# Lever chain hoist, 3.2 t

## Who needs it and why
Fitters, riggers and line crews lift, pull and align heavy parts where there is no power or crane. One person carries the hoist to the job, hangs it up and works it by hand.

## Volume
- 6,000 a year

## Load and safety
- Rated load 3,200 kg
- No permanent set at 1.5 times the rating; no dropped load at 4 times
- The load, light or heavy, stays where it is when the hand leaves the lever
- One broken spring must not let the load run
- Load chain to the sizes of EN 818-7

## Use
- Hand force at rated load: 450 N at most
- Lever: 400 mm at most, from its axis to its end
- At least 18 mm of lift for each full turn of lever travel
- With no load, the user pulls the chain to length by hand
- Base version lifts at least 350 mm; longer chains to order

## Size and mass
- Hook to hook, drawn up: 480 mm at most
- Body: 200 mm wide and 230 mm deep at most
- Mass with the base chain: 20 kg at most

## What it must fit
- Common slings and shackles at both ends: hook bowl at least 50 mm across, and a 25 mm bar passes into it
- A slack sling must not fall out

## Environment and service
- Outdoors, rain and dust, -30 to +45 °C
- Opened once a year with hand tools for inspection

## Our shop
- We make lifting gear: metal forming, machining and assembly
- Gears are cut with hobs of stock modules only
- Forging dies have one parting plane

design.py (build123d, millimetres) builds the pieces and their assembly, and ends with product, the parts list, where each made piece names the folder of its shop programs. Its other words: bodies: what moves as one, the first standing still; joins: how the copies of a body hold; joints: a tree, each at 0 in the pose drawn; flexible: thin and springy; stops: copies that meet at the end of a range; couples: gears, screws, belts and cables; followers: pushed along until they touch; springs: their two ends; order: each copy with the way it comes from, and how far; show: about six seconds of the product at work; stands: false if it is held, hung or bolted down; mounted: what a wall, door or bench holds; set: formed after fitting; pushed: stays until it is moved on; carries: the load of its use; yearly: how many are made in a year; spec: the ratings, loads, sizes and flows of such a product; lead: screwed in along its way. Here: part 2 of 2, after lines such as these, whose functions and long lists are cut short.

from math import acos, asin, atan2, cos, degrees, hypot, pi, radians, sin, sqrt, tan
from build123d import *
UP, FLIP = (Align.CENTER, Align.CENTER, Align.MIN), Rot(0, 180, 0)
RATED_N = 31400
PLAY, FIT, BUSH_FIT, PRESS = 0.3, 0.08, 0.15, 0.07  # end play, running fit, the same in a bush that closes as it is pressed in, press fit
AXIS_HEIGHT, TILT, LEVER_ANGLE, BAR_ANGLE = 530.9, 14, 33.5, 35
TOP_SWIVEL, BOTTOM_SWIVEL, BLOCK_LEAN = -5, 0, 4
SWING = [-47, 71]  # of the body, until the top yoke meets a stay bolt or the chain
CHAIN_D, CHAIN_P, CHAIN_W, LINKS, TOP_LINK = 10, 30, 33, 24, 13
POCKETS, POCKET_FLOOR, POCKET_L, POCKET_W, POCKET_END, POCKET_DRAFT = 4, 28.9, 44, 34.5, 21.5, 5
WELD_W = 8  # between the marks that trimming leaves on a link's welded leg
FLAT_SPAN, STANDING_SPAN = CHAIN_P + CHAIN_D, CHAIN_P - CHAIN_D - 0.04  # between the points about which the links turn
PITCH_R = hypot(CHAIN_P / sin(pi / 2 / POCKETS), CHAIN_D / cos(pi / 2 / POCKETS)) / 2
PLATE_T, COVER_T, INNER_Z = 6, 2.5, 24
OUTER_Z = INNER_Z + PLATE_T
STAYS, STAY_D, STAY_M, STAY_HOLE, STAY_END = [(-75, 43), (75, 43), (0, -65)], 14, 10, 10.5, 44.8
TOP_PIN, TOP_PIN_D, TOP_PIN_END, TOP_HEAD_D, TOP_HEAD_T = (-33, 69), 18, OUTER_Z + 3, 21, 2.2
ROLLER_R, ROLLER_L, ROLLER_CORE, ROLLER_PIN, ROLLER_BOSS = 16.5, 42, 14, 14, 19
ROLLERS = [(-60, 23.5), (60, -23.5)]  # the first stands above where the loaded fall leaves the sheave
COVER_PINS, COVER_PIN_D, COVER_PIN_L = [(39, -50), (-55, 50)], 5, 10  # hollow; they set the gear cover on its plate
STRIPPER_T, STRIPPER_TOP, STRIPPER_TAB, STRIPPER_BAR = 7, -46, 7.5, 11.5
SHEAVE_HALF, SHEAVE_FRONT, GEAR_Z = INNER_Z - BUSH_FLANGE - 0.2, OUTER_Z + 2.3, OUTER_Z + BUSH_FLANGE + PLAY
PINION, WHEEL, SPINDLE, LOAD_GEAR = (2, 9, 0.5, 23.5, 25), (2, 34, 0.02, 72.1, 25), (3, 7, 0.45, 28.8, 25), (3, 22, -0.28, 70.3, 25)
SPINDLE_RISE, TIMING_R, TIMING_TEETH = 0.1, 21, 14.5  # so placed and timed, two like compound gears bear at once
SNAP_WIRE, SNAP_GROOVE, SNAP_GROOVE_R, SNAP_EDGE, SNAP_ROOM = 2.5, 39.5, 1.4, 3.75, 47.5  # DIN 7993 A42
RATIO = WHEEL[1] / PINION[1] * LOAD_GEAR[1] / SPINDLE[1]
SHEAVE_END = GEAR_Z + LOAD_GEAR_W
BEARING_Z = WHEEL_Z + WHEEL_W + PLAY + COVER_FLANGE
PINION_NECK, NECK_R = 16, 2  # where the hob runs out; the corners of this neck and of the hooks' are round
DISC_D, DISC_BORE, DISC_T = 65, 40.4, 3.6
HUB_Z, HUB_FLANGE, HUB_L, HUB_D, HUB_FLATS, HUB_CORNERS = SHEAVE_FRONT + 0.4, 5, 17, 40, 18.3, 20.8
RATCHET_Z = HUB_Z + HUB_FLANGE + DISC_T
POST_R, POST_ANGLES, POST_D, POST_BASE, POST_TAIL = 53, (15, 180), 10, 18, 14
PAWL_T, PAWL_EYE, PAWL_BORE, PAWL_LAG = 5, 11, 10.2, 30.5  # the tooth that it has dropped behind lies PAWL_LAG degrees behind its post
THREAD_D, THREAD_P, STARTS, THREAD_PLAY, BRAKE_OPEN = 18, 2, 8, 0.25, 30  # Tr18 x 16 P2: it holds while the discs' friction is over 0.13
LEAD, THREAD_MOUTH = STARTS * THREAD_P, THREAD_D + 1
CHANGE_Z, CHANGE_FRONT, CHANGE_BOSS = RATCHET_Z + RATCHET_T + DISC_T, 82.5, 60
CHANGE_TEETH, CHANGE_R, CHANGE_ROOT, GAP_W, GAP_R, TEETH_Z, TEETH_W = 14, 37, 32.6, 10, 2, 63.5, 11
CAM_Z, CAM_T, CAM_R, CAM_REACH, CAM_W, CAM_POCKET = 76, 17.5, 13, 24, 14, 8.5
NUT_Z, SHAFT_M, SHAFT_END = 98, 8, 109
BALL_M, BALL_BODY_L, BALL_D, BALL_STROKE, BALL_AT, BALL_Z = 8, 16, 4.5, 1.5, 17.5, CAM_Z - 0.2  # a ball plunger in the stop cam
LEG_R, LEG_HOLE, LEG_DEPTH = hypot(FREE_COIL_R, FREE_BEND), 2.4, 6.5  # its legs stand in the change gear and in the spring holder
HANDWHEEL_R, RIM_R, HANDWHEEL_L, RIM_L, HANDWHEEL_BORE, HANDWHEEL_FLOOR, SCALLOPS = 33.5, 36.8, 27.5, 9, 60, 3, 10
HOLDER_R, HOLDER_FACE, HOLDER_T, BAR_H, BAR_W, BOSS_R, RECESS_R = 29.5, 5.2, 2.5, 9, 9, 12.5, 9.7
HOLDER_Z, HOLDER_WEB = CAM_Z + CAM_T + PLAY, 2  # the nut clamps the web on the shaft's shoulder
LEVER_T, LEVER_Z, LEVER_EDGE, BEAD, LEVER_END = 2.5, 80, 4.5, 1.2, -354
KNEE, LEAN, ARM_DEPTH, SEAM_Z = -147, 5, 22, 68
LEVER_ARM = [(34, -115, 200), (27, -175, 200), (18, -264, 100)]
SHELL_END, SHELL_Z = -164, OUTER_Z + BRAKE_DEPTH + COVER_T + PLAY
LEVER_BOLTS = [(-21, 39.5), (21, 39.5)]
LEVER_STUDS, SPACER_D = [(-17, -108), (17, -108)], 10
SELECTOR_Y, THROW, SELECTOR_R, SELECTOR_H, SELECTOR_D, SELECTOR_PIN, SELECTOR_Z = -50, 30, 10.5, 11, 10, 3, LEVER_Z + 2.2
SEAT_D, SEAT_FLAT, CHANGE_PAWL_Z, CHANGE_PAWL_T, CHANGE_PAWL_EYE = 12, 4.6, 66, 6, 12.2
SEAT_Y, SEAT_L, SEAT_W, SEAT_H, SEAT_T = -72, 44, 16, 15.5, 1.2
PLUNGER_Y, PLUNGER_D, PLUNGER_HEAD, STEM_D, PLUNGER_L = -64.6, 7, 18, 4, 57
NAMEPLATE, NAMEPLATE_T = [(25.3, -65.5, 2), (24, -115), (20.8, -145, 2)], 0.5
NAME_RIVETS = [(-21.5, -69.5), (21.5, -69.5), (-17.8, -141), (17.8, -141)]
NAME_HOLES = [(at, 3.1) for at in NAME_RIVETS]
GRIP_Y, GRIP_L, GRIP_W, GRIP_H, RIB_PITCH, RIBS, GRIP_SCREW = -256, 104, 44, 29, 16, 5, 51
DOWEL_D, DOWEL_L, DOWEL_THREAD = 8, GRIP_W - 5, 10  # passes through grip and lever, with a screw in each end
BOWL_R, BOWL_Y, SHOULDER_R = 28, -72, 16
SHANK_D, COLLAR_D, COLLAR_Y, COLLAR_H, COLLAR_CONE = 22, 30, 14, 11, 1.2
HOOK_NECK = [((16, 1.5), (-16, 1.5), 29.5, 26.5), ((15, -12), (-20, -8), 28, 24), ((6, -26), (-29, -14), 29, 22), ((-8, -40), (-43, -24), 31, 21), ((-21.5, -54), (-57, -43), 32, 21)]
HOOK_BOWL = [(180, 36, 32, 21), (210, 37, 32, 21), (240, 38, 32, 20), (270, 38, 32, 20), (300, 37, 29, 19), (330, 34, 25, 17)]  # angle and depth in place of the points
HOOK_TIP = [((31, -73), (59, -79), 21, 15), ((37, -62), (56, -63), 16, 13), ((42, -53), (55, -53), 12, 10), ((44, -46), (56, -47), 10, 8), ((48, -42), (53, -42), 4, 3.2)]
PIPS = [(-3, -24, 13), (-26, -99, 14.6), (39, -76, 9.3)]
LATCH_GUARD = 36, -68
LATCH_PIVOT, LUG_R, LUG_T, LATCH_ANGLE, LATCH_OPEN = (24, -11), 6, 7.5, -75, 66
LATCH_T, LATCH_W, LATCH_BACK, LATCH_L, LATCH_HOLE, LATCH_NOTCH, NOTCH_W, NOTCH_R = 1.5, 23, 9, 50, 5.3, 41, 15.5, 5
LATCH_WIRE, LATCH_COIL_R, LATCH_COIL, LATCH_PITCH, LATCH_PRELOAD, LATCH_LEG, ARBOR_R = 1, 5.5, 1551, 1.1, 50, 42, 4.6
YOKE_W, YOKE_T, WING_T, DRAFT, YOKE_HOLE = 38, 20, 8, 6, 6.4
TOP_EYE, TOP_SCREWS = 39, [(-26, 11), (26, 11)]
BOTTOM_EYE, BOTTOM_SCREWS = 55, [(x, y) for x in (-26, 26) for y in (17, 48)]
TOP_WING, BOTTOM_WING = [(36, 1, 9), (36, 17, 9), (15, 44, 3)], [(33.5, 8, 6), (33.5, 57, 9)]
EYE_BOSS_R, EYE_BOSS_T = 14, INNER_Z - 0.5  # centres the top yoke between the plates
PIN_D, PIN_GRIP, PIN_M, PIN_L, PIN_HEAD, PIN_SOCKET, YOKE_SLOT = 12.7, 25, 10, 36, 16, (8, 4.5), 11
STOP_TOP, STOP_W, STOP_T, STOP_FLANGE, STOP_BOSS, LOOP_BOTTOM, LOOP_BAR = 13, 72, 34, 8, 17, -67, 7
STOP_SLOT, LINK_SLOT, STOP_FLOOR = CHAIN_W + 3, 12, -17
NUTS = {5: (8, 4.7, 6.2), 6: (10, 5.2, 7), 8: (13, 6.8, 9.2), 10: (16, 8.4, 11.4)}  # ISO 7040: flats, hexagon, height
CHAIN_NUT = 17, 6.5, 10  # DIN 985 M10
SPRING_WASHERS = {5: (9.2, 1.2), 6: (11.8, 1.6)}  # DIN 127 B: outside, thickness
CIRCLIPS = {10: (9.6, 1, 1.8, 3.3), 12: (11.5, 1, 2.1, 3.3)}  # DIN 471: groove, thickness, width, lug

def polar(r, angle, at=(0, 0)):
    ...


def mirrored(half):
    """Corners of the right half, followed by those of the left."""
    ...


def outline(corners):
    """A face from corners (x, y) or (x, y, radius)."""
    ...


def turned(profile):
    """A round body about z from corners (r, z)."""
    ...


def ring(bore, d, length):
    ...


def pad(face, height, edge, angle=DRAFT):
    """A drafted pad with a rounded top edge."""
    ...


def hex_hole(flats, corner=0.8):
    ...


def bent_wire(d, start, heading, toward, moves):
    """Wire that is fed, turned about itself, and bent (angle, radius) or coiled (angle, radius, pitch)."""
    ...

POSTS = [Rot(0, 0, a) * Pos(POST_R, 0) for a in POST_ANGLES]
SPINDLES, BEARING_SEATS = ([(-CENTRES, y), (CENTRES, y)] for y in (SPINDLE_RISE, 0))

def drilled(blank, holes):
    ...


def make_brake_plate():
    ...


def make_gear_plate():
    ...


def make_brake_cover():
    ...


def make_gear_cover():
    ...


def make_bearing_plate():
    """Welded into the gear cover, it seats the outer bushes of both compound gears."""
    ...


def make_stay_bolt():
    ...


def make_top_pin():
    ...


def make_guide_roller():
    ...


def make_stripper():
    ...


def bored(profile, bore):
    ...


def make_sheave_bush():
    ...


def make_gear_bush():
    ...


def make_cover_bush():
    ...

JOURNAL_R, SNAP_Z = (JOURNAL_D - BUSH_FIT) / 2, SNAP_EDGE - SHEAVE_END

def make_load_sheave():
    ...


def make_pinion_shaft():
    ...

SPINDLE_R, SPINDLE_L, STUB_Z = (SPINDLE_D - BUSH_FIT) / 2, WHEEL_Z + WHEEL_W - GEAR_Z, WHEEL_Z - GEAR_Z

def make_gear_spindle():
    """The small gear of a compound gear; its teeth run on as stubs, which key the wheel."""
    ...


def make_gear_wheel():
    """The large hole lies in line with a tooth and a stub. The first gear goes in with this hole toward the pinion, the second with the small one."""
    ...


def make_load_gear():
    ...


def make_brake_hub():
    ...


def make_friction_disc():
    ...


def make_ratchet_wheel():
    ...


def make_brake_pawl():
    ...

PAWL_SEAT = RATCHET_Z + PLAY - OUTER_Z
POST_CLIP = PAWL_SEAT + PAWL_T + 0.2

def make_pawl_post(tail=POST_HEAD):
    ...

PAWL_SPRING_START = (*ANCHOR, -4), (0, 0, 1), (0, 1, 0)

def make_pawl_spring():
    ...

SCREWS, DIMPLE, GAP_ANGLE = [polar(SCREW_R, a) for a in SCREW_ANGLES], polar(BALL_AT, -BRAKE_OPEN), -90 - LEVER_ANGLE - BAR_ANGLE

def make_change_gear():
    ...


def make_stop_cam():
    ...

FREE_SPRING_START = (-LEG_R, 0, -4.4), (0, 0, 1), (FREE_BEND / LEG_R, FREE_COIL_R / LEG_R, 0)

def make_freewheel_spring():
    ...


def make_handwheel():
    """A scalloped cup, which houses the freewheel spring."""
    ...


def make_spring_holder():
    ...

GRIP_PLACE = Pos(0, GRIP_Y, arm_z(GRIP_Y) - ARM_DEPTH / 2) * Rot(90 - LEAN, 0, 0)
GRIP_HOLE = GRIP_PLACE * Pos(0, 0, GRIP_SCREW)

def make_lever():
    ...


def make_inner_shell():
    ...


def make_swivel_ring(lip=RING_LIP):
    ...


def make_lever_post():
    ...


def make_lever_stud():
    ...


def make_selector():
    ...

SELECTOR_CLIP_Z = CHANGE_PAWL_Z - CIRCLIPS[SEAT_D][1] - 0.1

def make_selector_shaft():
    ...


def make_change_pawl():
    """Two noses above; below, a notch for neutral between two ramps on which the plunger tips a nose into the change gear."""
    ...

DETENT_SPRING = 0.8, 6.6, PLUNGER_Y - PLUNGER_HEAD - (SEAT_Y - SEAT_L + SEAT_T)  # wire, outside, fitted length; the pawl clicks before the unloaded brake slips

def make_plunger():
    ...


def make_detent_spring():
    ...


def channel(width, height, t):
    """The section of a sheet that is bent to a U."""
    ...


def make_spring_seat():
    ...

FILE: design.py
def make_nameplate():
    with BuildPart() as plate:
        with BuildSketch():
            add(outline(mirrored(NAMEPLATE)))
            with Locations(NAME_RIVETS):
                Circle(NAME_HOLES[0][1] / 2, mode=Mode.SUBTRACT)
        extrude(amount=NAMEPLATE_T)
    return plate.part


def grip_core():
    with BuildPart() as core:
        with BuildSketch():
            add(outline(mirrored([(LEVER_ARM[-1][0], -ARM_DEPTH / 2), (LEVER_ARM[-1][0], ARM_DEPTH / 2, LEVER_EDGE)])))
        extrude(amount=GRIP_L - 4)
    return core.part


def make_grip():
    ribs = [(19 + k * RIB_PITCH + dz, swell) for k in range(RIBS) for dz, swell in ((-1.5, 0), (-0.4, 0.8), (0.4, 0.8), (1.5, 0))]
    with BuildPart() as grip:
        for z, swell in [(0, 0), (1, 0.8), (3, 0.8), (5, 0), *ribs, (GRIP_L - 10, 0), (GRIP_L - 6, 2.5), (GRIP_L - 2, 2.5), (GRIP_L, 0.5)]:
            with BuildSketch(Plane.XY.offset(z)):
                RectangleRounded(GRIP_W + 2 * swell, GRIP_H + 2 * swell, 7 + swell)
        loft(ruled=True)
        add(grip_core(), mode=Mode.SUBTRACT)
        with Locations([Plane((side * GRIP_W / 2, 0, GRIP_SCREW), z_dir=(side, 0, 0)) for side in (-1, 1)]):
            CounterBoreHole(DOWEL_D / 2, 7, (GRIP_W - DOWEL_L) / 2, 8)
    return grip.part


def make_grip_dowel():
    with BuildPart() as dowel:
        Cylinder(DOWEL_D / 2, DOWEL_L)
        with Locations([Plane((0, 0, side * DOWEL_L / 2), z_dir=(0, 0, side)) for side in (-1, 1)]):
            Hole(2.5, DOWEL_THREAD)
            Hole(2.1, DOWEL_THREAD + 3)
    return dowel.part


# ---- Hooks, yokes and end stop

SHANK = [(COLLAR_D / 2, 0.5), (COLLAR_D / 2, COLLAR_Y + COLLAR_H - 1), (COLLAR_D / 2 - 1, COLLAR_Y + COLLAR_H)]
SHANK_NECK = [(2 * SHOULDER_R, 0), (SHANK_D / 2, 0, NECK_R), (SHANK_D / 2, COLLAR_Y, NECK_R), (COLLAR_D / 2, COLLAR_Y + COLLAR_CONE), (2 * SHOULDER_R, COLLAR_Y + COLLAR_CONE)]


def hook_section(inner, outer, rim, web):
    depth = Vector(outer) - Vector(inner)
    halves = [(0.3, rim), (0.09, 0.74 * rim), (0, 0)], [(0.3, rim), (0.45, 0.7 * rim + 0.3 * web), (0.6, 1.1 * web), (0.75, web), (0.92, 0.75 * web), (1, 0)]  # part of the depth, thickness
    sides = [[Vector(inner) + depth * u + Vector(0, 0, t / 2) for u, t in half + [(u, -t) for u, t in half[-2::-1]]] for half in halves]
    out = depth.normalized()
    return Wire([Edge.make_spline(sides[0], [-out, out], scale=False), Edge.make_spline(sides[1][::-1], [out, -out], scale=False)])


def hook_forging(shank):
    bowl = [(polar(BOWL_R, a, (0, BOWL_Y)), polar(BOWL_R + depth, a, (0, BOWL_Y)), *t) for a, depth, *t in HOOK_BOWL]
    with BuildPart() as hook:
        add(Solid.make_loft([hook_section(*station) for station in HOOK_NECK + bowl + HOOK_TIP]))
        add(bored(shank, 0), rotation=(-90, 0, 90))
        with BuildSketch(mode=Mode.PRIVATE) as lug:
            with Locations((LATCH_PIVOT[0] - 7, LATCH_PIVOT[1])):
                SlotCenterToCenter(14, 2 * LUG_R)
        with BuildSketch(mode=Mode.PRIVATE) as arbor:  # carries the spring's coils and centres the latch
            with Locations(LATCH_PIVOT):
                Circle(ARBOR_R)
        for half in (pad(lug.sketch, LUG_T / 2, 1), pad(arbor.sketch, LATCH_W / 2 - LATCH_T - 0.5, 0.5)):
            add([half, half.mirror(Plane.XY)])
        with Locations([(x, y, side * z) for x, y, z in PIPS for side in (-1, 1)]):
            Sphere(2.5)  # the marks between which stretch is measured
        with Locations(LATCH_GUARD):
            Sphere(5, rotation=(0, 60, 0))
    return hook.part


def make_hook():
    with BuildPart() as hook:
        add(hook_forging(SHANK))
        add(turned(SHANK_NECK), rotation=(-90, 0, 90), mode=Mode.SUBTRACT)
        with Locations(LATCH_PIVOT):
            Hole(LATCH_HOLE / 2)
    return hook.part


LATCH_SIDE = [(-7, LATCH_BACK), (-7, -5.5, 5), (7, -5.5, 4), (16, 0.5, 4), (LATCH_L, 0.5, 4), (LATCH_L, LATCH_BACK)]


def make_latch():
    """A channel along x about its pivot; the notch straddles the hook's tip."""
    with BuildPart() as latch:
        with BuildSketch(Plane((0, LATCH_BACK, 0), (0, 0, 1), (1, 0, 0))):
            add(channel(LATCH_W, 20, LATCH_T))
        extrude(amount=LATCH_L, both=True)
        extrude(outline(LATCH_SIDE), LATCH_W, both=True, mode=Mode.INTERSECT)
        with BuildSketch(Plane.XZ):
            with Locations((LATCH_L, 0)):
                RectangleRounded(2 * (LATCH_L - LATCH_NOTCH), NOTCH_W, NOTCH_R)
        extrude(amount=-LATCH_BACK, mode=Mode.SUBTRACT)
        Hole(LATCH_HOLE / 2)
    return latch.part


LATCH_SPRING = [("FEED", 13), ("BEND", LATCH_COIL, LATCH_COIL_R, LATCH_PITCH), ("FEED", 18), ("TURN", 90), ("BEND", 90, 2), ("FEED", 4.9), ("BEND", 90, 2), ("FEED", 18), ("TURN", -90),
                ("BEND", LATCH_COIL, LATCH_COIL_R, -LATCH_PITCH), ("FEED", 13)]
LATCH_SPRING_START = (*polar(-13, LATCH_LEG, polar(LATCH_COIL_R, LATCH_LEG + 90)), 9.2), (*polar(1, LATCH_LEG), 0), (*polar(1, LATCH_LEG - 90), 0)


def make_latch_spring():
    return bent_wire(LATCH_WIRE, *LATCH_SPRING_START, LATCH_SPRING)


def collar_seat():
    neck, collar, top = SHANK_D / 2 + 0.5, COLLAR_D / 2 + 0.6, COLLAR_Y + COLLAR_H
    seat = [(0, -1), (neck + 3, -1), (neck, 2), (neck, COLLAR_Y, NECK_R), (collar, COLLAR_Y + COLLAR_CONE), (collar, top + 0.3, 1.5), (8, top + 2.5), (0, top + 3.7)]
    return Rot(-90, 0, 90) * turned(seat)


def link_room():
    with BuildSketch() as slot:
        with Locations((0, BOTTOM_EYE + 15)):
            SlotCenterToCenter(30, CHAIN_W + 4, rotation=90)
    return pad(slot.sketch, YOKE_SLOT / 2, 3)


def yoke_forging(eye, over, wing):
    """Half a yoke, its joint face on z = 0."""
    with BuildPart() as yoke:
        add(pad(outline(mirrored([(YOKE_W / 2, 6, 6), (YOKE_W / 2, eye + over, YOKE_W / 2 - 1)])), YOKE_T, 3))
        add(pad(outline(mirrored(wing)), WING_T, 1.5))
        fillet([e for e in yoke.edges().filter_by_position(Axis.Z, WING_T - 0.01, WING_T + 0.01) if abs(e.center().X) < YOKE_W / 2], 1.5)
        with BuildSketch():
            add(outline([(SHANK_D / 2, 0.5), (SHOULDER_R + 1, 2.3, 1.5), (SHOULDER_R + 1, 12), (SHANK_D / 2, 12)]))
        revolve(axis=Axis((0, 0, 0), (0, -1, 0)), revolution_arc=180)
        add(collar_seat(), mode=Mode.SUBTRACT)
    return yoke.part


def nut_recess():
    """It narrows to 17.5 across flats, and holds the nut while the pin is screwed in."""
    return Pos(0, 0, YOKE_T) * Rot(180, 0, 30) * pad(hex_hole(CHAIN_NUT[0] + 1.8, 2), YOKE_T - PIN_GRIP / 2, 0.6, 5)


def bottom_yoke_forging():
    with BuildPart() as yoke:
        add(yoke_forging(BOTTOM_EYE, 14.5, BOTTOM_WING))
        add(link_room(), mode=Mode.SUBTRACT)
        with Locations((0, BOTTOM_EYE)):
            add(nut_recess(), mode=Mode.SUBTRACT)
    return yoke.part


TOP_HOLES = [((0, TOP_EYE), TOP_PIN_D)] + [(at, YOKE_HOLE) for at in TOP_SCREWS]
BOTTOM_HOLES = [((0, BOTTOM_EYE), PIN_D)] + [(at, YOKE_HOLE) for at in BOTTOM_SCREWS]


def top_yoke_forging():
    with BuildPart() as yoke:
        add(yoke_forging(TOP_EYE, 18.5, TOP_WING))
        with Locations((0, TOP_EYE)):
            add(bored([(EYE_BOSS_R, YOKE_T - 1), (EYE_BOSS_R - 1, EYE_BOSS_T, 1)], 0))
    return yoke.part


def make_top_yoke():
    return drilled(top_yoke_forging(), TOP_HOLES)


def make_bottom_yoke():
    return drilled(bottom_yoke_forging(), BOTTOM_HOLES)


def end_stop_forging():
    top, side = STOP_TOP - 1, STOP_W / 2
    with BuildPart() as stop:
        with BuildSketch(mode=Mode.PRIVATE) as loop:
            add(outline(mirrored([(side + 1, STOP_TOP - 0.2, 3), (side + 3, LOOP_BOTTOM, 8)])))
            add(outline(mirrored([(side - LOOP_BAR + 1, -13, 3), (side - LOOP_BAR + 2.6, LOOP_BOTTOM + LOOP_BAR, 3)])), mode=Mode.SUBTRACT)
        add(pad(loop.sketch, 4.5, 2))
        add(pad(outline(mirrored([(side, STOP_TOP, 3.7), (side, STOP_TOP - STOP_FLANGE, 3.7)])), STOP_T / 2, 1.5, 4))
        add(pad(outline(mirrored([(24, top, 5), (24, -26, 20)])), 10, 3))
        add(pad(outline(mirrored([(STOP_BOSS, top, 4), (STOP_BOSS, -STOP_BOSS, STOP_BOSS - 1)])), STOP_T / 2, 1.5))
        add(nut_recess(), mode=Mode.SUBTRACT)
        mirror(about=Plane.XY)
    return stop.part


def make_end_stop():
    with BuildPart() as stop:
        add(end_stop_forging())
        with BuildSketch(Plane.XZ.offset(-STOP_TOP)):
            SlotOverall(STOP_SLOT, LINK_SLOT)
        extrude(amount=STOP_TOP - STOP_FLOOR, mode=Mode.SUBTRACT)
        Hole(PIN_D / 2)
    return stop.part


CHAIN_PIN = [(PIN_M / 2 - 0.9, -PIN_L), (PIN_M / 2, 0.7 - PIN_L), (PIN_M / 2, 0.2 - PIN_GRIP), (PIN_D / 2 - 0.4, 0.2 - PIN_GRIP), (PIN_D / 2 - 0.1, 0.5 - PIN_GRIP),
             (PIN_D / 2 - 0.1, 0), (PIN_HEAD / 2, 0), (PIN_HEAD / 2, 7.5), (PIN_HEAD / 2 - 0.5, 8)]  # the plain shank fills both cheeks
PIN_RELIEF = 8, -1.8 - PIN_GRIP, 2  # the thread's run-out: diameter, from, width


def socket_screw(profile, flats, depth):
    with BuildPart() as screw:
        add(bored(profile, 0))
        with BuildSketch(Plane.XY.offset(profile[-1][1])):
            RegularPolygon(flats / 2, 6, major_radius=False)
        extrude(amount=-depth, mode=Mode.SUBTRACT)
    return screw.part


def make_chain_pin():
    d, z, width = PIN_RELIEF
    with BuildPart() as pin:
        add(socket_screw(CHAIN_PIN, *PIN_SOCKET))
        with Locations((0, 0, z)):
            add(ring(d, PIN_D, width), mode=Mode.SUBTRACT)
    return pin.part


# ---- Bought parts

def make_chain_link():
    with BuildPart() as link:
        with BuildSketch(mode=Mode.PRIVATE) as middle:
            SlotOverall(CHAIN_P + CHAIN_D, CHAIN_W - CHAIN_D)
        path = middle.wire()
        with BuildSketch(Plane(path @ 0, z_dir=path % 0)):
            Circle(CHAIN_D / 2)
        sweep(path=path)
        with Locations([(side * WELD_W / 2, (CHAIN_W - CHAIN_D) / 2) for side in (-1, 1)]):
            Torus(CHAIN_D / 2 + 0.25, 0.4, rotation=(0, 90, 0), mode=Mode.SUBTRACT)
    return link.part


def hexagon(flats, height):
    with BuildPart() as body:
        with BuildSketch():
            RegularPolygon(flats / 2, 6, major_radius=False)
        extrude(amount=height)
        add(bored([(0.48 * flats, 0), (0.6 * flats, 0.07 * flats), (0.6 * flats, height - 0.07 * flats), (0.48 * flats, height)], 0), mode=Mode.INTERSECT)
    return body.part


def make_lock_nut(m, sizes=None):
    flats, height, top = sizes or NUTS[m]
    with BuildPart() as nut:
        add(hexagon(flats, height))
        add(bored([(0.47 * flats, height), (0.47 * flats, top, 0.08 * flats)], 0))
        Hole(m / 2)
    return nut.part


def shank(m, length):
    return [(m / 2 - 0.6, -length), (m / 2, 0.6 - length), (m / 2, 0)]


def make_lever_bolt():
    with BuildPart() as bolt:
        add(hexagon(10, 4))
        add(bored(shank(6, 16), 0))
    return bolt.part


def make_cap_screw(length):
    return socket_screw(shank(5, length) + [(4.25, 0), (4.25, 5, 0.5)], 4, 2.75)


def make_button_screw(m, length):
    r = m / 2 + 2.25
    return socket_screw(shank(m, length) + [(r, 0), (r, 0.4), (0.8 * r, 0.38 * m, 3), (r / 2, 0.55 * m)], m - 2, 0.36 * m)


def make_blind_rivet():
    back = -LEVER_T - NAMEPLATE_T
    return bored([(1.6, back - 3), (2.15, back - 1.2), (2.15, back), (1.5, back), (1.5, 0), (3.15, 0), (3.15, 0.45), (1.6, 1.3)], 2)


def make_spring_washer(m):
    d, t = SPRING_WASHERS[m]
    with BuildPart() as washer:
        add(ring(m + 0.1, d, t))
        with Locations(Location((m - 1, 0, t / 2), (30, 0, 0))):
            Box(6, 0.4, 6, mode=Mode.SUBTRACT)
    return washer.part


def make_circlip(d):
    groove, t, width, lug = CIRCLIPS[d]
    with BuildPart() as clip:
        with BuildSketch():
            with Locations((0, 0.2 * width)):
                Circle(groove / 2 + 0.8 * width)
            with Locations((0, -groove / 2)):
                Rectangle(2.5 * lug, 2 * lug)
            Circle(groove / 2 + lug, mode=Mode.INTERSECT)
            Circle(groove / 2, mode=Mode.SUBTRACT)
            with Locations((0, -groove / 2)):
                Rectangle(0.7 * lug, 3 * lug, mode=Mode.SUBTRACT)
        extrude(amount=t)
    return clip.part


def make_snap_ring():
    with BuildPart() as clip:
        with BuildSketch(Plane.XZ), Locations(((SNAP_GROOVE + SNAP_WIRE) / 2, 0)):
            Circle(SNAP_WIRE / 2)
        revolve(revolution_arc=346)
    return clip.part


def make_ball_body():
    """The threaded sleeve of the ball plunger, nose down; its spring is not drawn."""
    r, bore = BALL_M / 2, BALL_D / 2 + 0.05
    with BuildPart() as body:
        add(turned([(bore - 0.15, 0), (r - 0.6, 0), (r, 0.6), (r, BALL_BODY_L - 0.6), (r - 0.6, BALL_BODY_L), (0, BALL_BODY_L), (0, 10), (bore, 10), (bore, 0.3)]))
        with Locations((0, 0, BALL_BODY_L)):
            Box(BALL_M, 1.2, 3, mode=Mode.SUBTRACT)
    return body.part


def make_ball():
    with BuildPart() as ball:
        Sphere(BALL_D / 2)
    return ball.part


# ---- Places

def chain_joints(turn=0):
    """The points about which the links turn, from the hook's end, with the sheave turned anticlockwise. The slack fall drapes over its roller."""
    spans = [FLAT_SPAN if k % 2 else STANDING_SPAN for k in range(LINKS)]
    half = degrees(asin(FLAT_SPAN / 2 / PITCH_R))
    angles = [90 + turn - 180 / POCKETS * (k - TOP_LINK) + (half if k % 2 else 180 / POCKETS - half) for k in range(LINKS + 1)]
    seated = [k for k, a in enumerate(angles) if -45 < a <= 180]
    points = [Vector(polar(PITCH_R, angles[k])) for k in seated]
    for span in spans[:seated[0]][::-1]:
        points.insert(0, Vector(-PITCH_R, points[0].Y - sqrt(span ** 2 - (points[0].X + PITCH_R) ** 2)))
    roller = Vector(ROLLERS[1]).rotate(Axis.Z, -TILT)
    for span in spans[seated[-1]:]:
        reach = roller - points[-1]
        tangent = atan2(reach.Y, reach.X) - asin(min(1, ((CHAIN_W + ROLLER_CORE) / 2 + PLAY) / reach.length))
        points.append(points[-1] + Vector(polar(span, min(-90, degrees(tangent)))))
    return points


def headings(points):
    return [degrees(atan2(b.Y - a.Y, b.X - a.X)) for a, b in zip(points, points[1:])]


def at_z(place, z, turn=0):
    return place * Pos(0, 0, z) * Rot(0, 0, turn)


AXIS = Pos(0, 0, AXIS_HEIGHT) * Rot(90, 0, 0)
BODY, DRIVE, LEVER = at_z(AXIS, 0, -TILT), at_z(AXIS, 0, BAR_ANGLE), at_z(AXIS, 0, -LEVER_ANGLE)
BACK, SHEAVE_AT = BODY * FLIP, at_z(AXIS, 0, 180 / POCKETS)
SPINDLE_TURNS = 251.6, 98.4  # of each large timing hole, from the pinion
SEATS_AT = [BODY * Pos(at) * Rot(0, 0, 180 * k) for k, at in enumerate(SPINDLES)]
SPINDLES_AT = [at_z(at, -GEAR_Z, turn) * Rot(180, 0, 0) for at, turn in zip(SEATS_AT, SPINDLE_TURNS)]
POSTS_AT = [at_z(BODY * post, OUTER_Z) for post in POSTS]
SELECTOR = LEVER * Pos(0, SELECTOR_Y) * Rot(0, 0, THROW)
PLUNGER_AT = LEVER * Pos(0, PLUNGER_Y, CHANGE_PAWL_Z + CHANGE_PAWL_T / 2) * Rot(90, 0, 0)
BALL_WAY = DRIVE * Pos(BALL_AT, 0, BALL_Z)
JOINTS = chain_joints()
LINKS_AT = [AXIS * Pos((a + b) / 2) * Rot(0, 0, way) * Rot(90 * (k % 2), 0, 0) for k, (a, b, way) in enumerate(zip(JOINTS, JOINTS[1:], headings(JOINTS)))]
PIN_RISE = Vector(0, (PIN_D - CHAIN_D) / 2 - 0.1)
BLOCK_PIN, STOP_PIN = AXIS * Pos(JOINTS[0] + PIN_RISE) * Rot(0, 0, BLOCK_LEAN), AXIS * Pos(JOINTS[-1] + PIN_RISE + Vector(0, CHAIN_D)) * Rot(0, 90, 0)
TOP_YOKE, BOTTOM_YOKE = BODY * Pos(TOP_PIN) * Rot(0, 0, 180 + TILT) * Pos(0, -TOP_EYE), BLOCK_PIN * Pos(0, -BOTTOM_EYE)
HOOKS = [TOP_YOKE * Rot(0, -TOP_SWIVEL, 0), BOTTOM_YOKE * Rot(0, BOTTOM_SWIVEL, 0)]
YOKE_SCREWS = [TOP_YOKE * Pos(at) for at in TOP_SCREWS] + [BOTTOM_YOKE * Pos(at) for at in BOTTOM_SCREWS]
PIVOTS = [hook * Pos(LATCH_PIVOT) for hook in HOOKS]
WHEEL_SCREWS = [DRIVE * Pos(*at, CHANGE_FRONT + HANDWHEEL_FLOOR) for at in SCREWS]
GRIP_SCREWS = [LEVER * GRIP_HOLE * Rot(0, a, 0) * Pos(0, 0, DOWEL_L / 2) for a in (90, -90)]

if __name__ == "__main__":
    stay, roller, sheave_bush, spindle, wheel = make_stay_bolt(), make_guide_roller(), make_sheave_bush(), make_gear_spindle(), make_gear_wheel()
    hook, latch, latch_spring, top_yoke, bottom_yoke = make_hook(), make_latch(), make_latch_spring(), make_top_yoke(), make_bottom_yoke()
    link, nut, pawl_spring = make_chain_link(), make_lock_nut(10), make_pawl_spring()
    assembly = Compound(children=[
        at_z(BODY, INNER_Z) * make_brake_plate(),  # Brake plate-1
        at_z(BODY, -OUTER_Z) * make_gear_plate(),  # Gear plate-1
        at_z(BODY, OUTER_Z) * make_brake_cover(),  # Brake cover-1
        at_z(BACK, OUTER_Z) * make_gear_cover(),  # Gear cover-1
        BACK * Pos(0, SPINDLE_RISE, BEARING_Z) * make_bearing_plate(),  # Bearing plate-1
        *[BODY * Pos(*at, -INNER_Z - COVER_PIN_L) * ring(3, COVER_PIN_D, COVER_PIN_L) for at in COVER_PINS],  # Cover pin
        *[BODY * Pos(at) * stay for at in STAYS],  # Stay bolt
        *[side * Pos(*at, OUTER_Z + COVER_T) * nut for side in (BODY, BACK) for at in STAYS],  # Stay nut
        BODY * Pos(TOP_PIN) * make_top_pin(),  # Top pin-1
        *[BODY * Pos(at) * roller for at in ROLLERS],  # Guide roller
        BODY * Rot(0, 90, 0) * Pos(0, 0, -STRIPPER_T / 2) * make_stripper(),  # Stripper-1
        *[at_z(side, INNER_Z) * sheave_bush for side in (BODY, BACK)],  # Sheave bush
        *[at_z(at, -OUTER_Z) * make_gear_bush() for at in SEATS_AT],  # Gear bush
        *[at_z(at, -BEARING_Z) * Rot(180, 0, 0) * make_cover_bush() for at in SEATS_AT],  # Cover bush
        SHEAVE_AT * make_load_sheave(),  # Load sheave-1
        at_z(SHEAVE_AT, -SHEAVE_END) * make_load_gear(),  # Load gear-1
        at_z(SHEAVE_AT, SNAP_Z) * make_snap_ring(),  # Sheave circlip-1
        *[at * spindle for at in SPINDLES_AT],  # Gear spindle
        *[at_z(at, STUB_Z) * wheel for at in SPINDLES_AT],  # Gear wheel
        DRIVE * make_pinion_shaft(),  # Pinion shaft-1
        at_z(DRIVE, HUB_Z) * make_brake_hub(),  # Brake hub-1
        *[at_z(DRIVE, z - DISC_T) * make_friction_disc() for z in (RATCHET_Z, CHANGE_Z)],  # Friction disc
        at_z(BODY, RATCHET_Z, POST_ANGLES[0] - PAWL_LAG) * make_ratchet_wheel(),  # Ratchet wheel-1
        *[at * make_pawl_post() for at in POSTS_AT],  # Pawl post
        *[at * pawl_spring for at in POSTS_AT],  # Pawl spring
        *[at_z(at, PAWL_SEAT + 0.1) * make_brake_pawl() for at in POSTS_AT],  # Brake pawl
        *[at_z(at, POST_CLIP) * make_circlip(POST_D) for at in POSTS_AT],  # Pawl circlip
        at_z(DRIVE, CHANGE_Z) * make_change_gear(),  # Change gear-1
        at_z(DRIVE, CAM_Z) * make_stop_cam(),  # Stop cam-1
        at_z(DRIVE, CHANGE_FRONT) * make_freewheel_spring(),  # Freewheel spring-1
        BALL_WAY * make_ball_body(),  # Ball plunger-1
        at_z(BALL_WAY, BALL_D / 2 - BALL_STROKE) * make_ball(),  # Freewheel ball-1
        at_z(DRIVE, CHANGE_FRONT) * make_handwheel(),  # Handwheel-1
        *[at * make_spring_washer(5) for at in WHEEL_SCREWS],  # Handwheel washer
        *[at_z(at, SPRING_WASHERS[5][1]) * make_cap_screw(10) for at in WHEEL_SCREWS],  # Handwheel screw
        at_z(DRIVE, HOLDER_Z) * make_spring_holder(),  # Spring holder-1
        at_z(DRIVE, NUT_Z) * make_lock_nut(SHAFT_M),  # Shaft nut-1
        at_z(BODY, SHELL_Z - PLAY) * make_swivel_ring(),  # Swivel ring-1
        LEVER * make_inner_shell(),  # Inner shell-1
        LEVER * make_lever(),  # Lever-1
        *[LEVER * Pos(*at, SHELL_Z + LEVER_T) * make_lever_post() for at in LEVER_BOLTS],  # Lever post
        *[LEVER * Pos(*at, LEVER_Z) * make_spring_washer(6) for at in LEVER_BOLTS],  # Lever washer
        *[LEVER * Pos(*at, LEVER_Z + SPRING_WASHERS[6][1]) * make_lever_bolt() for at in LEVER_BOLTS],  # Lever bolt
        *[LEVER * Pos(*at, LEVER_Z - LEVER_T) * FLIP * make_lever_stud() for at in LEVER_STUDS],  # Lever stud
        *[LEVER * Pos(*at, SHELL_Z) * FLIP * make_lock_nut(6) for at in LEVER_STUDS],  # Lever nut
        SELECTOR * make_selector_shaft(),  # Selector shaft-1
        at_z(SELECTOR, CHANGE_PAWL_Z) * make_change_pawl(),  # Change pawl-1
        at_z(SELECTOR, SELECTOR_CLIP_Z, 90) * make_circlip(SEAT_D),  # Selector circlip-1
        at_z(SELECTOR, LEVER_Z + 0.1) * ring(10.5, 20, 2),  # Selector washer-1
        at_z(SELECTOR, SELECTOR_Z) * make_selector(),  # Selector-1
        SELECTOR * Pos(-10, 0, SELECTOR_Z + SELECTOR_H / 2) * Rot(0, 90, 0) * ring(1.8, SELECTOR_PIN, 20),  # Selector pin-1
        LEVER * Pos(0, SEAT_Y - SEAT_L / 2, LEVER_Z - LEVER_T) * FLIP * make_spring_seat(),  # Spring seat-1
        PLUNGER_AT * make_plunger(),  # Plunger-1
        at_z(PLUNGER_AT, PLUNGER_HEAD) * make_detent_spring(),  # Detent spring-1
        at_z(LEVER, LEVER_Z + 0.1) * make_nameplate(),  # Nameplate-1
        *[LEVER * Pos(*at, LEVER_Z + 0.1 + NAMEPLATE_T) * make_blind_rivet() for at in NAME_RIVETS],  # Nameplate rivet
        LEVER * GRIP_PLACE * make_grip(),  # Grip-1
        LEVER * GRIP_HOLE * Rot(0, 90, 0) * make_grip_dowel(),  # Grip dowel-1
        *[at * make_button_screw(5, 8) for at in GRIP_SCREWS],  # Grip screw
        *[at * hook for at in HOOKS],  # Hook
        *[at_z(at, 0, LATCH_ANGLE) * latch for at in PIVOTS],  # Latch
        *[at * latch_spring for at in PIVOTS],  # Latch spring
        *[at_z(at * FLIP, (LATCH_W + PLAY) / 2) * make_cap_screw(30) for at in PIVOTS],  # Latch screw
        *[at_z(at, (LATCH_W + PLAY) / 2) * make_lock_nut(5) for at in PIVOTS],  # Latch nut
        *[at * top_yoke for at in (TOP_YOKE, TOP_YOKE * FLIP)],  # Top yoke
        *[at * bottom_yoke for at in (BOTTOM_YOKE, BOTTOM_YOKE * FLIP)],  # Bottom yoke
        *[at_z(at * FLIP, WING_T) * make_button_screw(6, 25) for at in YOKE_SCREWS],  # Yoke screw
        *[at_z(at, WING_T) * make_lock_nut(6) for at in YOKE_SCREWS],  # Yoke nut
        *[at * link for at in LINKS_AT],  # Chain link
        STOP_PIN * make_end_stop(),  # End stop-1
        *[at_z(at * FLIP, PIN_GRIP / 2) * make_chain_pin() for at in (BLOCK_PIN, STOP_PIN)],  # Chain pin
        *[at_z(at, PIN_GRIP / 2) * make_lock_nut(PIN_M, CHAIN_NUT) for at in (BLOCK_PIN, STOP_PIN)],  # Chain nut
    ])


# ---- The product

RED, ZINC, BLACK = "#b5381c paint", "zinc steel", "blackened steel"
ALLOY, CASE, DRAWING = "alloy steel 42CrMo4", "case-hardening steel 20MnCr5", "steel DC01"
MADE = {
    ("steel C45", RED): ["Brake plate", "Gear plate"],
    ("structural steel S355", RED): ["Bearing plate", "Lever", "Inner shell"],  # the cold-forming grade S355MC
    (DRAWING, RED): ["Brake cover", "Gear cover", "Spring seat"],
    (DRAWING, ZINC): ["Latch"],
    (ALLOY, RED): ["Hook", "Top yoke", "Bottom yoke"],
    (ALLOY, ZINC): ["End stop", "Guide roller"],
    (ALLOY, BLACK): ["Top pin", "Chain pin", "Pawl post", "Brake hub", "Change gear"],
    (ALLOY, "brass"): ["Selector shaft"],  # yellow-passivated zinc
    (CASE, BLACK): ["Load sheave", "Load gear", "Gear spindle", "Gear wheel", "Pinion shaft", "Ratchet wheel", "Brake pawl", "Change pawl", "Stripper", "Plunger"],
    ("free-cutting steel 11SMnPb30", ZINC): ["Grip dowel"],
    ("bolt steel 23MnB4", ZINC): ["Stay bolt"],
    ("cold-heading steel C10C", RED): ["Lever post", "Lever stud"],
    ("mild steel S235", ZINC): ["Swivel ring"],
    ("phosphor bronze", "bronze"): ["Sheave bush"],
    ("bronze CuAl10", "bronze"): ["Gear bush", "Cover bush"],
    ("sintered steel", BLACK): ["Stop cam"],
    ("spring steel", "steel"): ["Pawl spring", "Latch spring", "Detent spring", "Freewheel spring"],
    ("bakelite", "#4a4036 plastic"): ["Friction disc"],  # a fibre-filled phenolic lining
    ("aluminium A380", "#141a2e paint"): ["Handwheel"],
    ("aluminium A380", "#524d45 paint"): ["Spring holder"],
    ("zinc", "brass"): ["Selector"],
    ("aluminium 5052-H32", "aluminium"): ["Nameplate"],
    ("rubber NBR", "black rubber"): ["Grip"],
}
STANDARD = {"Stay nut": "ISO7040 M10", "Shaft nut": "ISO7040 M8", "Lever nut": "ISO7040 M6", "Latch nut": "ISO7040 M5", "Lever bolt": "ISO4017 M6x16",
            "Latch screw": "ISO4762 M5x30", "Handwheel screw": "ISO4762 M5x10", "Selector washer": "ISO7089 M10"}
SPRINGY = {"material": "spring steel", "finish": BLACK, "flexible": True}
BALL_PLUNGER = "ball plunger M8 x 16, slot, steel, thread-locking patch, heavy spring, 36 to 60 N"


def copies(name, *numbers):
    return [f"{name}-{n}" for n in numbers]


def one(*names, n=1):
    return [f"{name}-{n}" for name in names]


def two(*names):
    return one(*names) + one(*names, n=2)


def point(place, *at):
    return tuple((place * Pos(*at)).position)


def way(place, *direction):
    return tuple((place * Pos(*direction)).position - place.position)

def joint(name, on, moves, place, axis=(0, 0, 1), type="hinge", **more):
    return {"name": name, "type": type, "on": on, "moves": moves, "at": point(place, 0, 0, 0), "axis": way(place, *axis), **more}


def put(source, travel, *steps):
    return [{"put": step, "from": source, "travel": travel} for step in steps]


FRONT, REAR = way(AXIS, 0, 0, 1), way(AXIS, 0, 0, -1)


def hook_steps(n, yoke, screws):
    hook = HOOKS[n - 1]
    return [{"put": one("Hook", n=n)}, *put(way(hook, 1, 0.3, 0), 40, one("Latch spring", n=n)),
            {"put": one("Latch", n=n), "turn": {"at": point(hook, *LATCH_PIVOT), "axis": way(hook, 0, 0, 1), "angle": -30}, "from": way(hook, 1, 1, 0), "travel": 60},
            *put(way(hook, 0, 0, -1), 40, one("Latch screw", n=n)), *put(way(hook, 0, 0, 1), 20, one("Latch nut", n=n)),
            *put(FRONT, 40, copies(yoke, 1)), *put(REAR, 40, copies(yoke, 2), copies("Yoke screw", *screws)), *put(FRONT, 40, copies("Yoke nut", *screws))]


def fall_steps(links, end, n, pin):
    return [*({"put": [link], "in_place": "threaded"} for link in copies("Chain link", *links)), *put((0, 0, -1), 60, [end]),
            *put(way(pin, 0, 0, -1), 50, one("Chain pin", n=n)), *put(way(pin, 0, 0, 1), 20, one("Chain nut", n=n))]


def lifting(steps=21, step=2 * 360 / CHANGE_TEETH):
    lever, moves = 0, []
    for n in range(1, steps + 1):
        lever -= step
        swing = [(new - old + 180) % 360 - 180 for new, old in zip(headings(chain_joints(-n * step / RATIO)), headings(JOINTS))]
        bends = {f"bend {k}": round((swing[k] - swing[k - 1]) * (1 if k > TOP_LINK else -1), 2) for k in range(1, LINKS)}
        moves.append({"move": {"lever": lever, **bends}, "seconds": 0.18, "steady": True})
        if n in (2, 4):
            lever += 2 * step
            moves += [{"move": {"selector": 12 - 2 * THROW}, "seconds": 0.05}, {"move": {"lever": lever + 1}, "seconds": 0.4}, {"move": {"selector": -2 * THROW}, "seconds": 0.05}]
    return moves


product = {
    "name": "Ratchet lever chain hoist, 3.2 t",
    "yearly": 6000,
    "pieces": {
        **{name: {"folder": name.lower().replace(" ", "_"), "material": material, "finish": finish, "set": name in ("Pawl post", "Swivel ring"), "flexible": name == "Latch spring"}
           for (material, finish), names in MADE.items() for name in names},
        **{name: {"bought": size, "finish": ZINC} for name, size in STANDARD.items()},
        "Ball plunger": {"bought": BALL_PLUNGER, "material": "mild steel", "finish": BLACK, "grams": 4.8,
                         "threads": [{"male": True, "d": BALL_M, "pitch": 1.25, "from": [0, 0, 0], "to": [0, 0, BALL_BODY_L]}]},
        "Freewheel ball": {"bought": BALL_PLUNGER, "material": "hardened steel", "finish": "steel", "grams": 0.4},
        "Chain nut": {"bought": "nylon-insert lock nut DIN 985 M10, class 10", "material": "steel", "finish": ZINC, "grams": 10.6,
                      "threads": [{"male": False, "d": PIN_M, "pitch": 1.5, "from": [0, 0, 0], "to": [0, 0, CHAIN_NUT[2]]}]},
        "Grip screw": {"bought": "ISO7380 M5x8", "finish": BLACK},
        "Yoke screw": {"bought": "ISO7380 M6x25", "finish": RED},
        "Yoke nut": {"bought": "ISO7040 M6", "finish": RED},
        "Chain link": {"bought": "calibrated load chain 10 x 30, 13 inside, sizes to EN 818-7, grade 100, 3200 kg, zinc-plated",  # bought as one welded length
                       "material": "alloy steel", "finish": ZINC, "grams": 67},
        "Sheave circlip": {"bought": "round wire snap ring DIN 7993 A42, on a shaft 42, wire 2.5", "grams": 4.9, **SPRINGY},
        "Selector circlip": {"bought": "shaft circlip DIN 471 12 x 1, groove 11.5 x 1.1", "grams": 0.5, **SPRINGY},
        "Pawl circlip": {"bought": "shaft circlip DIN 471 10 x 1, groove 9.6 x 1.1", "grams": 0.4, **SPRINGY},
        "Selector pin": {"bought": "slotted spring pin ISO 8752 3 x 20, heavy duty, 6.32 kN", "grams": 0.7, **SPRINGY},  # 3.4 when free; drawn squeezed, without its slot
        "Cover pin": {"bought": "slotted spring pin ISO 8752 5 x 10, heavy duty, 17.54 kN", "material": "spring steel", "finish": BLACK, "grams": 1},  # 5.5 when free; drawn likewise
        "Lever washer": {"bought": "spring lock washer M6, DIN 127 B, 6.1 x 11.8 x 1.6", "material": "spring steel", "finish": ZINC, "grams": 0.8},
        "Handwheel washer": {"bought": "spring lock washer M5, DIN 127 B, 5.1 x 9.2 x 1.2", "material": "spring steel", "finish": ZINC, "grams": 0.4},
        "Nameplate rivet": {"bought": "blind rivet ISO 15977 3 x 6, dome head", "material": "aluminium AlMg3.5", "finish": "aluminium", "grams": 0.3, "set": True},  # without its mandrel
    },
    "bodies": {
        "top hook": one("Hook", "Latch spring", "Latch screw", "Latch nut"),
        "top yoke": two("Top yoke", "Yoke screw", "Yoke nut"),
        "frame": one("Brake plate", "Gear plate", "Brake cover", "Gear cover", "Bearing plate", "Top pin", "Stripper", "Swivel ring") + copies("Stay bolt", 1, 2, 3) + copies("Stay nut", *range(1, 7))
        + two("Gear bush", "Cover bush", "Cover pin", "Sheave bush", "Pawl post", "Pawl spring", "Pawl circlip"),  # the top pin is trapped by its head, and may turn
        "shaft": one("Pinion shaft", "Brake hub", "Stop cam", "Ball plunger", "Freewheel spring", "Spring holder", "Shaft nut") + two("Friction disc"),  # the discs float until the brake clamps them
        "change gear": one("Change gear", "Handwheel") + copies("Handwheel washer", 1, 2, 3) + copies("Handwheel screw", 1, 2, 3),
        "ball": one("Freewheel ball"),
        "ratchet": one("Ratchet wheel"),
        "sheave": one("Load sheave", "Load gear", "Sheave circlip"),
        "lever": one("Lever", "Inner shell", "Spring seat", "Detent spring", "Nameplate", "Grip", "Grip dowel") + copies("Nameplate rivet", 1, 2, 3, 4)
        + two("Lever post", "Lever washer", "Lever bolt", "Lever stud", "Lever nut", "Grip screw"),
        "selector": one("Selector shaft", "Change pawl", "Selector circlip", "Selector washer", "Selector", "Selector pin"),  # the washer lies loose
        "plunger": one("Plunger"),
        **{f"{body} {n}": one(*names, n=n) for body, names in (("gear", ("Gear spindle", "Gear wheel")), ("pawl", ("Brake pawl",)), ("roller", ("Guide roller",)), ("latch", ("Latch",))) for n in (1, 2)},
        "bottom yoke": two("Bottom yoke") + copies("Yoke screw", 3, 4, 5, 6) + copies("Yoke nut", 3, 4, 5, 6) + one("Chain pin", "Chain nut"),
        "bottom hook": one("Hook", "Latch spring", "Latch screw", "Latch nut", n=2),
        **{f"link {n}": one("Chain link", n=n) for n in range(1, LINKS)},
        f"link {LINKS}": ["End stop-1", f"Chain link-{LINKS}", "Chain pin-2", "Chain nut-2"],  # the link has a few degrees of play in the stop's pocket
    },
    "joins": [
        ["Sheave bush-1", "Brake plate-1", "press"], ["Sheave bush-2", "Gear plate-1", "press"], ["Swivel ring-1", "Brake cover-1", "stake"],
        ["Selector pin-1", "Selector shaft-1", "press"], ["Selector pin-1", "Selector-1", "press"],
        ["Spring seat-1", "Lever-1", "weld"], ["Bearing plate-1", "Gear cover-1", "weld"],  # spot welds; the posts and studs are projection-welded
        *[join for n in (1, 2) for join in (
            [f"Gear bush-{n}", "Gear plate-1", "press"], [f"Cover bush-{n}", "Bearing plate-1", "press"], [f"Cover pin-{n}", "Gear plate-1", "press"], [f"Cover pin-{n}", "Gear cover-1", "press"],
            [f"Pawl post-{n}", "Brake plate-1", "stake"], [f"Lever post-{n}", "Inner shell-1", "weld"], [f"Lever stud-{n}", "Lever-1", "weld"])],
    ],
    "joints": [
        joint("top swivel", "top hook", "top yoke", TOP_YOKE, (0, 1, 0), holds_by="load"),
        joint("hang", "top yoke", "frame", BODY * Pos(TOP_PIN), range=SWING, holds_by="load"),
        joint("drive", "frame", "shaft", AXIS, holds_by=["Brake pawl-1", "Ratchet wheel-1"]),
        joint("brake", "shaft", "change gear", AXIS, type="screw", pitch=LEAD, range=[0, BRAKE_OPEN], after={"selector": -THROW}, holds_by=["Freewheel ball-1", "Change gear-1"]),
        joint("ball", "shaft", "ball", BALL_WAY, type="slide", range=[0, BALL_STROKE]),
        joint("slip", "shaft", "ratchet", AXIS, holds_by=["Friction disc-2", "Ratchet wheel-1"]),  # in lowering the pawls hold it and the discs slip
        joint("sheave", "frame", "sheave", AXIS),
        joint("lever", "frame", "lever", AXIS, holds_by="hand"),
        joint("selector", "lever", "selector", SELECTOR, range=[-2 * THROW, 0], holds_by=["Plunger-1", "Change pawl-1"]),
        joint("plunger", "lever", "plunger", PLUNGER_AT, type="slide", range=[-0.5, 2.5]),
        *[j for n in (1, 2) for j in (
            joint(f"gear {n}", "frame", f"gear {n}", BODY * Pos(SPINDLES[n - 1])),
            joint(f"pawl {n}", "frame", f"pawl {n}", POSTS_AT[n - 1], range=[-2, 13]),
            joint(f"roller {n}", "frame", f"roller {n}", BODY * Pos(ROLLERS[n - 1])))],
        joint("chain", "sheave", f"link {TOP_LINK + 1}", AXIS * Pos(JOINTS[TOP_LINK]), limp=True, slack=True, range=[0, 60]),  # each flat link in turn lies in a pocket
        *[joint(f"bend {k}", *[f"link {k}", f"link {k + 1}"][::1 if k > TOP_LINK else -1], AXIS * Pos(JOINTS[k]), limp=True, slack=True, range=[-75, 75])
          for k in sorted(range(1, LINKS), key=lambda k: abs(k - TOP_LINK))],  # the links also swing sideways
        joint("yoke pin", "link 1", "bottom yoke", BLOCK_PIN, slack=True),
        joint("bottom swivel", "bottom yoke", "bottom hook", BOTTOM_YOKE, (0, 1, 0), holds_by="load"),
        *[joint(f"latch {n}", hook, f"latch {n}", PIVOTS[n - 1], range=[-LATCH_OPEN, 0]) for n, hook in ((1, "top hook"), (2, "bottom hook"))],
    ],
    "stops": [
        {"joint": "hang", "at": SWING[0], "between": ["Stay bolt-1", "Top yoke-1"]},
        {"joint": "hang", "at": SWING[1], "between": [f"Chain link-{TOP_LINK + 2}", "Top yoke-1"]},
        {"joint": "brake", "at": 0, "between": ["Change gear-1", "Friction disc-2"]},
        {"joint": "brake", "at": BRAKE_OPEN, "between": ["Change gear-1", "Stop cam-1"]},
        *[{"joint": "selector", "at": at, "between": ["Change pawl-1", "Change gear-1"]} for at in (0, -2 * THROW)],
        *[{"joint": f"latch {n}", "at": at, "between": one("Latch", "Hook", n=n)} for n in (1, 2) for at in (0, -LATCH_OPEN)],
    ],
    "couples": [
        *[{"follows": f"gear {n}", "drive": "drive", "ratio": -PINION[1] / WHEEL[1], "between": [f"Gear wheel-{n}", "Pinion shaft-1"]} for n in (1, 2)],
        {"follows": "sheave", "drive": "gear 1", "ratio": -SPINDLE[1] / LOAD_GEAR[1], "between": ["Load gear-1", "Gear spindle-1"]},
    ],
    "followers": [
        {"joint": "drive", "between": ["Change gear-1", "Change pawl-1"], "pushed": True},  # through the shut brake; in lowering the pawl opens the brake and the load turns the shaft
        {"joint": "plunger", "between": ["Plunger-1", "Change pawl-1"], "toward": -1},
        {"joint": "ball", "between": ["Freewheel ball-1", "Change gear-1"], "toward": -1},
        *[{"joint": f"pawl {n}", "between": [f"Brake pawl-{n}", "Ratchet wheel-1"], "toward": -1} for n in (1, 2)],
    ],
    "springs": [
        {"copy": "Detent spring-1", "from": ["plunger", point(PLUNGER_AT, 0, 0, PLUNGER_HEAD)], "to": ["lever", point(PLUNGER_AT, 0, 0, PLUNGER_HEAD + DETENT_SPRING[2])]},
        {"copy": "Freewheel spring-1", "from": ["shaft", point(DRIVE, LEG_R, 0, HOLDER_Z + HOLDER_FACE + 2)], "to": ["change gear", point(at_z(DRIVE, CHANGE_FRONT), *FREE_SPRING_START[0])]},
        *[{"copy": f"Pawl spring-{n}", "from": ["frame", point(at, *PAWL_SPRING_START[0])], "to": [f"pawl {n}", point(at, -6.3, -16.2, 16)]} for n, at in enumerate(POSTS_AT, 1)],
        *[{"copy": f"Latch spring-{n}", "from": [hook, point(PIVOTS[n - 1], *LATCH_SPRING_START[0])], "to": [f"latch {n}", point(at_z(PIVOTS[n - 1], 0, LATCH_ANGLE), 20, 7, 0)]}
          for n, hook in ((1, "top hook"), (2, "bottom hook"))],
    ],
    "order": [
        {"group": "top hook", "steps": hook_steps(1, "Top yoke", (1, 2))},
        {"group": "bottom hook", "steps": hook_steps(2, "Bottom yoke", (3, 4, 5, 6))},
        {"group": "brake plate", "steps": [{"put": one("Brake plate")}, *put(REAR, 20, one("Sheave bush")), *put(FRONT, 20, two("Pawl post"))]},
        *[{"group": f"gear {n}", "steps": [{"put": one("Gear spindle", n=n)}, *put(REAR, 30, one("Gear wheel", n=n))]} for n in (1, 2)],
        {"group": "gear cover", "steps": [{"put": one("Gear cover")}, *put(FRONT, 95, one("Bearing plate"), two("Cover bush"))]},
        {"group": "brake cover", "steps": [{"put": one("Inner shell")}, *put(FRONT, 30, two("Lever post")), *put(REAR, 30, one("Brake cover")), *put(FRONT, 30, one("Swivel ring"))]},
        {"group": "change pawl", "steps": [{"put": one("Selector shaft")}, *put(REAR, 20, one("Change pawl"), one("Selector circlip"))]},
        {"group": "lever", "steps": [
            {"put": one("Lever")}, *put(REAR, 40, one("Spring seat"), two("Lever stud")), *put(FRONT, 30, one("Nameplate"), copies("Nameplate rivet", 1, 2, 3, 4)),
            *put(REAR, 30, one("Detent spring")), {"put": one("Plunger"), "path": [way(LEVER, 0, 55, 0), way(LEVER, 0, 0, -30)]}, *put(REAR, 50, ["@change pawl"]),
            *put(FRONT, 30, one("Selector washer"), one("Selector")), *put(way(SELECTOR, 1, 0, 0), 70, one("Selector pin")), *put(way(LEVER * GRIP_PLACE, 0, 0, 1), 110, one("Grip")),
            *put(way(GRIP_SCREWS[0], 0, 0, 1), 60, one("Grip dowel")), *[step for n, at in enumerate(GRIP_SCREWS, 1) for step in put(way(at, 0, 0, 1), 20, one("Grip screw", n=n))]]},
        {"put": one("Gear plate")},
        *put(REAR, 20, two("Gear bush"), two("Cover pin")),
        *put(FRONT, 100, ["Sheave bush-2"], copies("Stay bolt", 1, 2, 3)),
        {"put": one("Load sheave", "Stripper"), "from": FRONT, "travel": 110},
        *put(FRONT, 100, two("Guide roller"), ["@brake plate"]),
        *put((0, 0, 1), 80, ["@top hook"]),
        *put(REAR, 210, one("Top pin"), one("Load gear"), one("Sheave circlip"), one("Pinion shaft"), ["@gear 1"], ["@gear 2"], ["@gear cover"], copies("Stay nut", 4, 5, 6)),
        *put(FRONT, 90, one("Brake hub"), one("Friction disc"), two("Pawl spring"), one("Ratchet wheel"), two("Brake pawl"), two("Pawl circlip"), ["Friction disc-2"], ["@brake cover"],
             two("Stay nut")),
        {"put": ["Stay nut-3"], "path": [way(BODY, 0, 0, 12.35), way(BODY, 40, -40, 0)]},
        {"put": one("Change gear"), "from": FRONT, "travel": 3 * LEAD, "lead": LEAD, "at": point(AXIS, 0, 0, 0)},
        *put(FRONT, 70, ["@lever"], two("Lever washer"), two("Lever bolt")),
        *put(REAR, 15, two("Lever nut")),
        *put(FRONT, 40, one("Stop cam"), one("Ball plunger", "Freewheel ball"), one("Handwheel"), copies("Handwheel washer", 1, 2, 3), copies("Handwheel screw", 1, 2, 3),
             one("Freewheel spring"), one("Spring holder"), one("Shaft nut")),  # the holder takes the spring's leg, and winds it up before it goes onto the hexagon
        *fall_steps(range(TOP_LINK + 1, LINKS + 1), "End stop-1", 2, STOP_PIN),  # the chain is wound in as one length by the handwheel
        *fall_steps(range(TOP_LINK, 0, -1), "@bottom hook", 1, BLOCK_PIN),
    ],
    "show": [{"move": {"latch 2": -LATCH_OPEN}, "seconds": 0.4}, {"move": {"latch 2": 0, "bottom swivel": 90, "selector": -2 * THROW}, "seconds": 0.5}, *lifting()],
    "carries": [{"on": ["Hook-2"], "newtons": RATED_N}],
    "stands": False,
    "mounted": ["Hook-1"],
    "spec": {
        "size": [316, 221, 783],
        "grams": 17900,
        "mates": [[hook, "load hook"] for hook in two("Hook")],  # they take slings and shackles of any make
        "work": [{"drive": "lever", "by": "arm", "out": "sheave", "travel": 360 / RATIO, "newtons": RATED_N * POCKETS * CHAIN_P / pi}],
        "loads": [{"on": "Hook-2", "newtons": RATED_N, "way": [0, 0, -1], "at": point(HOOKS[1], 0, BOWL_Y - BOWL_R)}, {"joint": "lever", "newtons": 410}],
    },
}
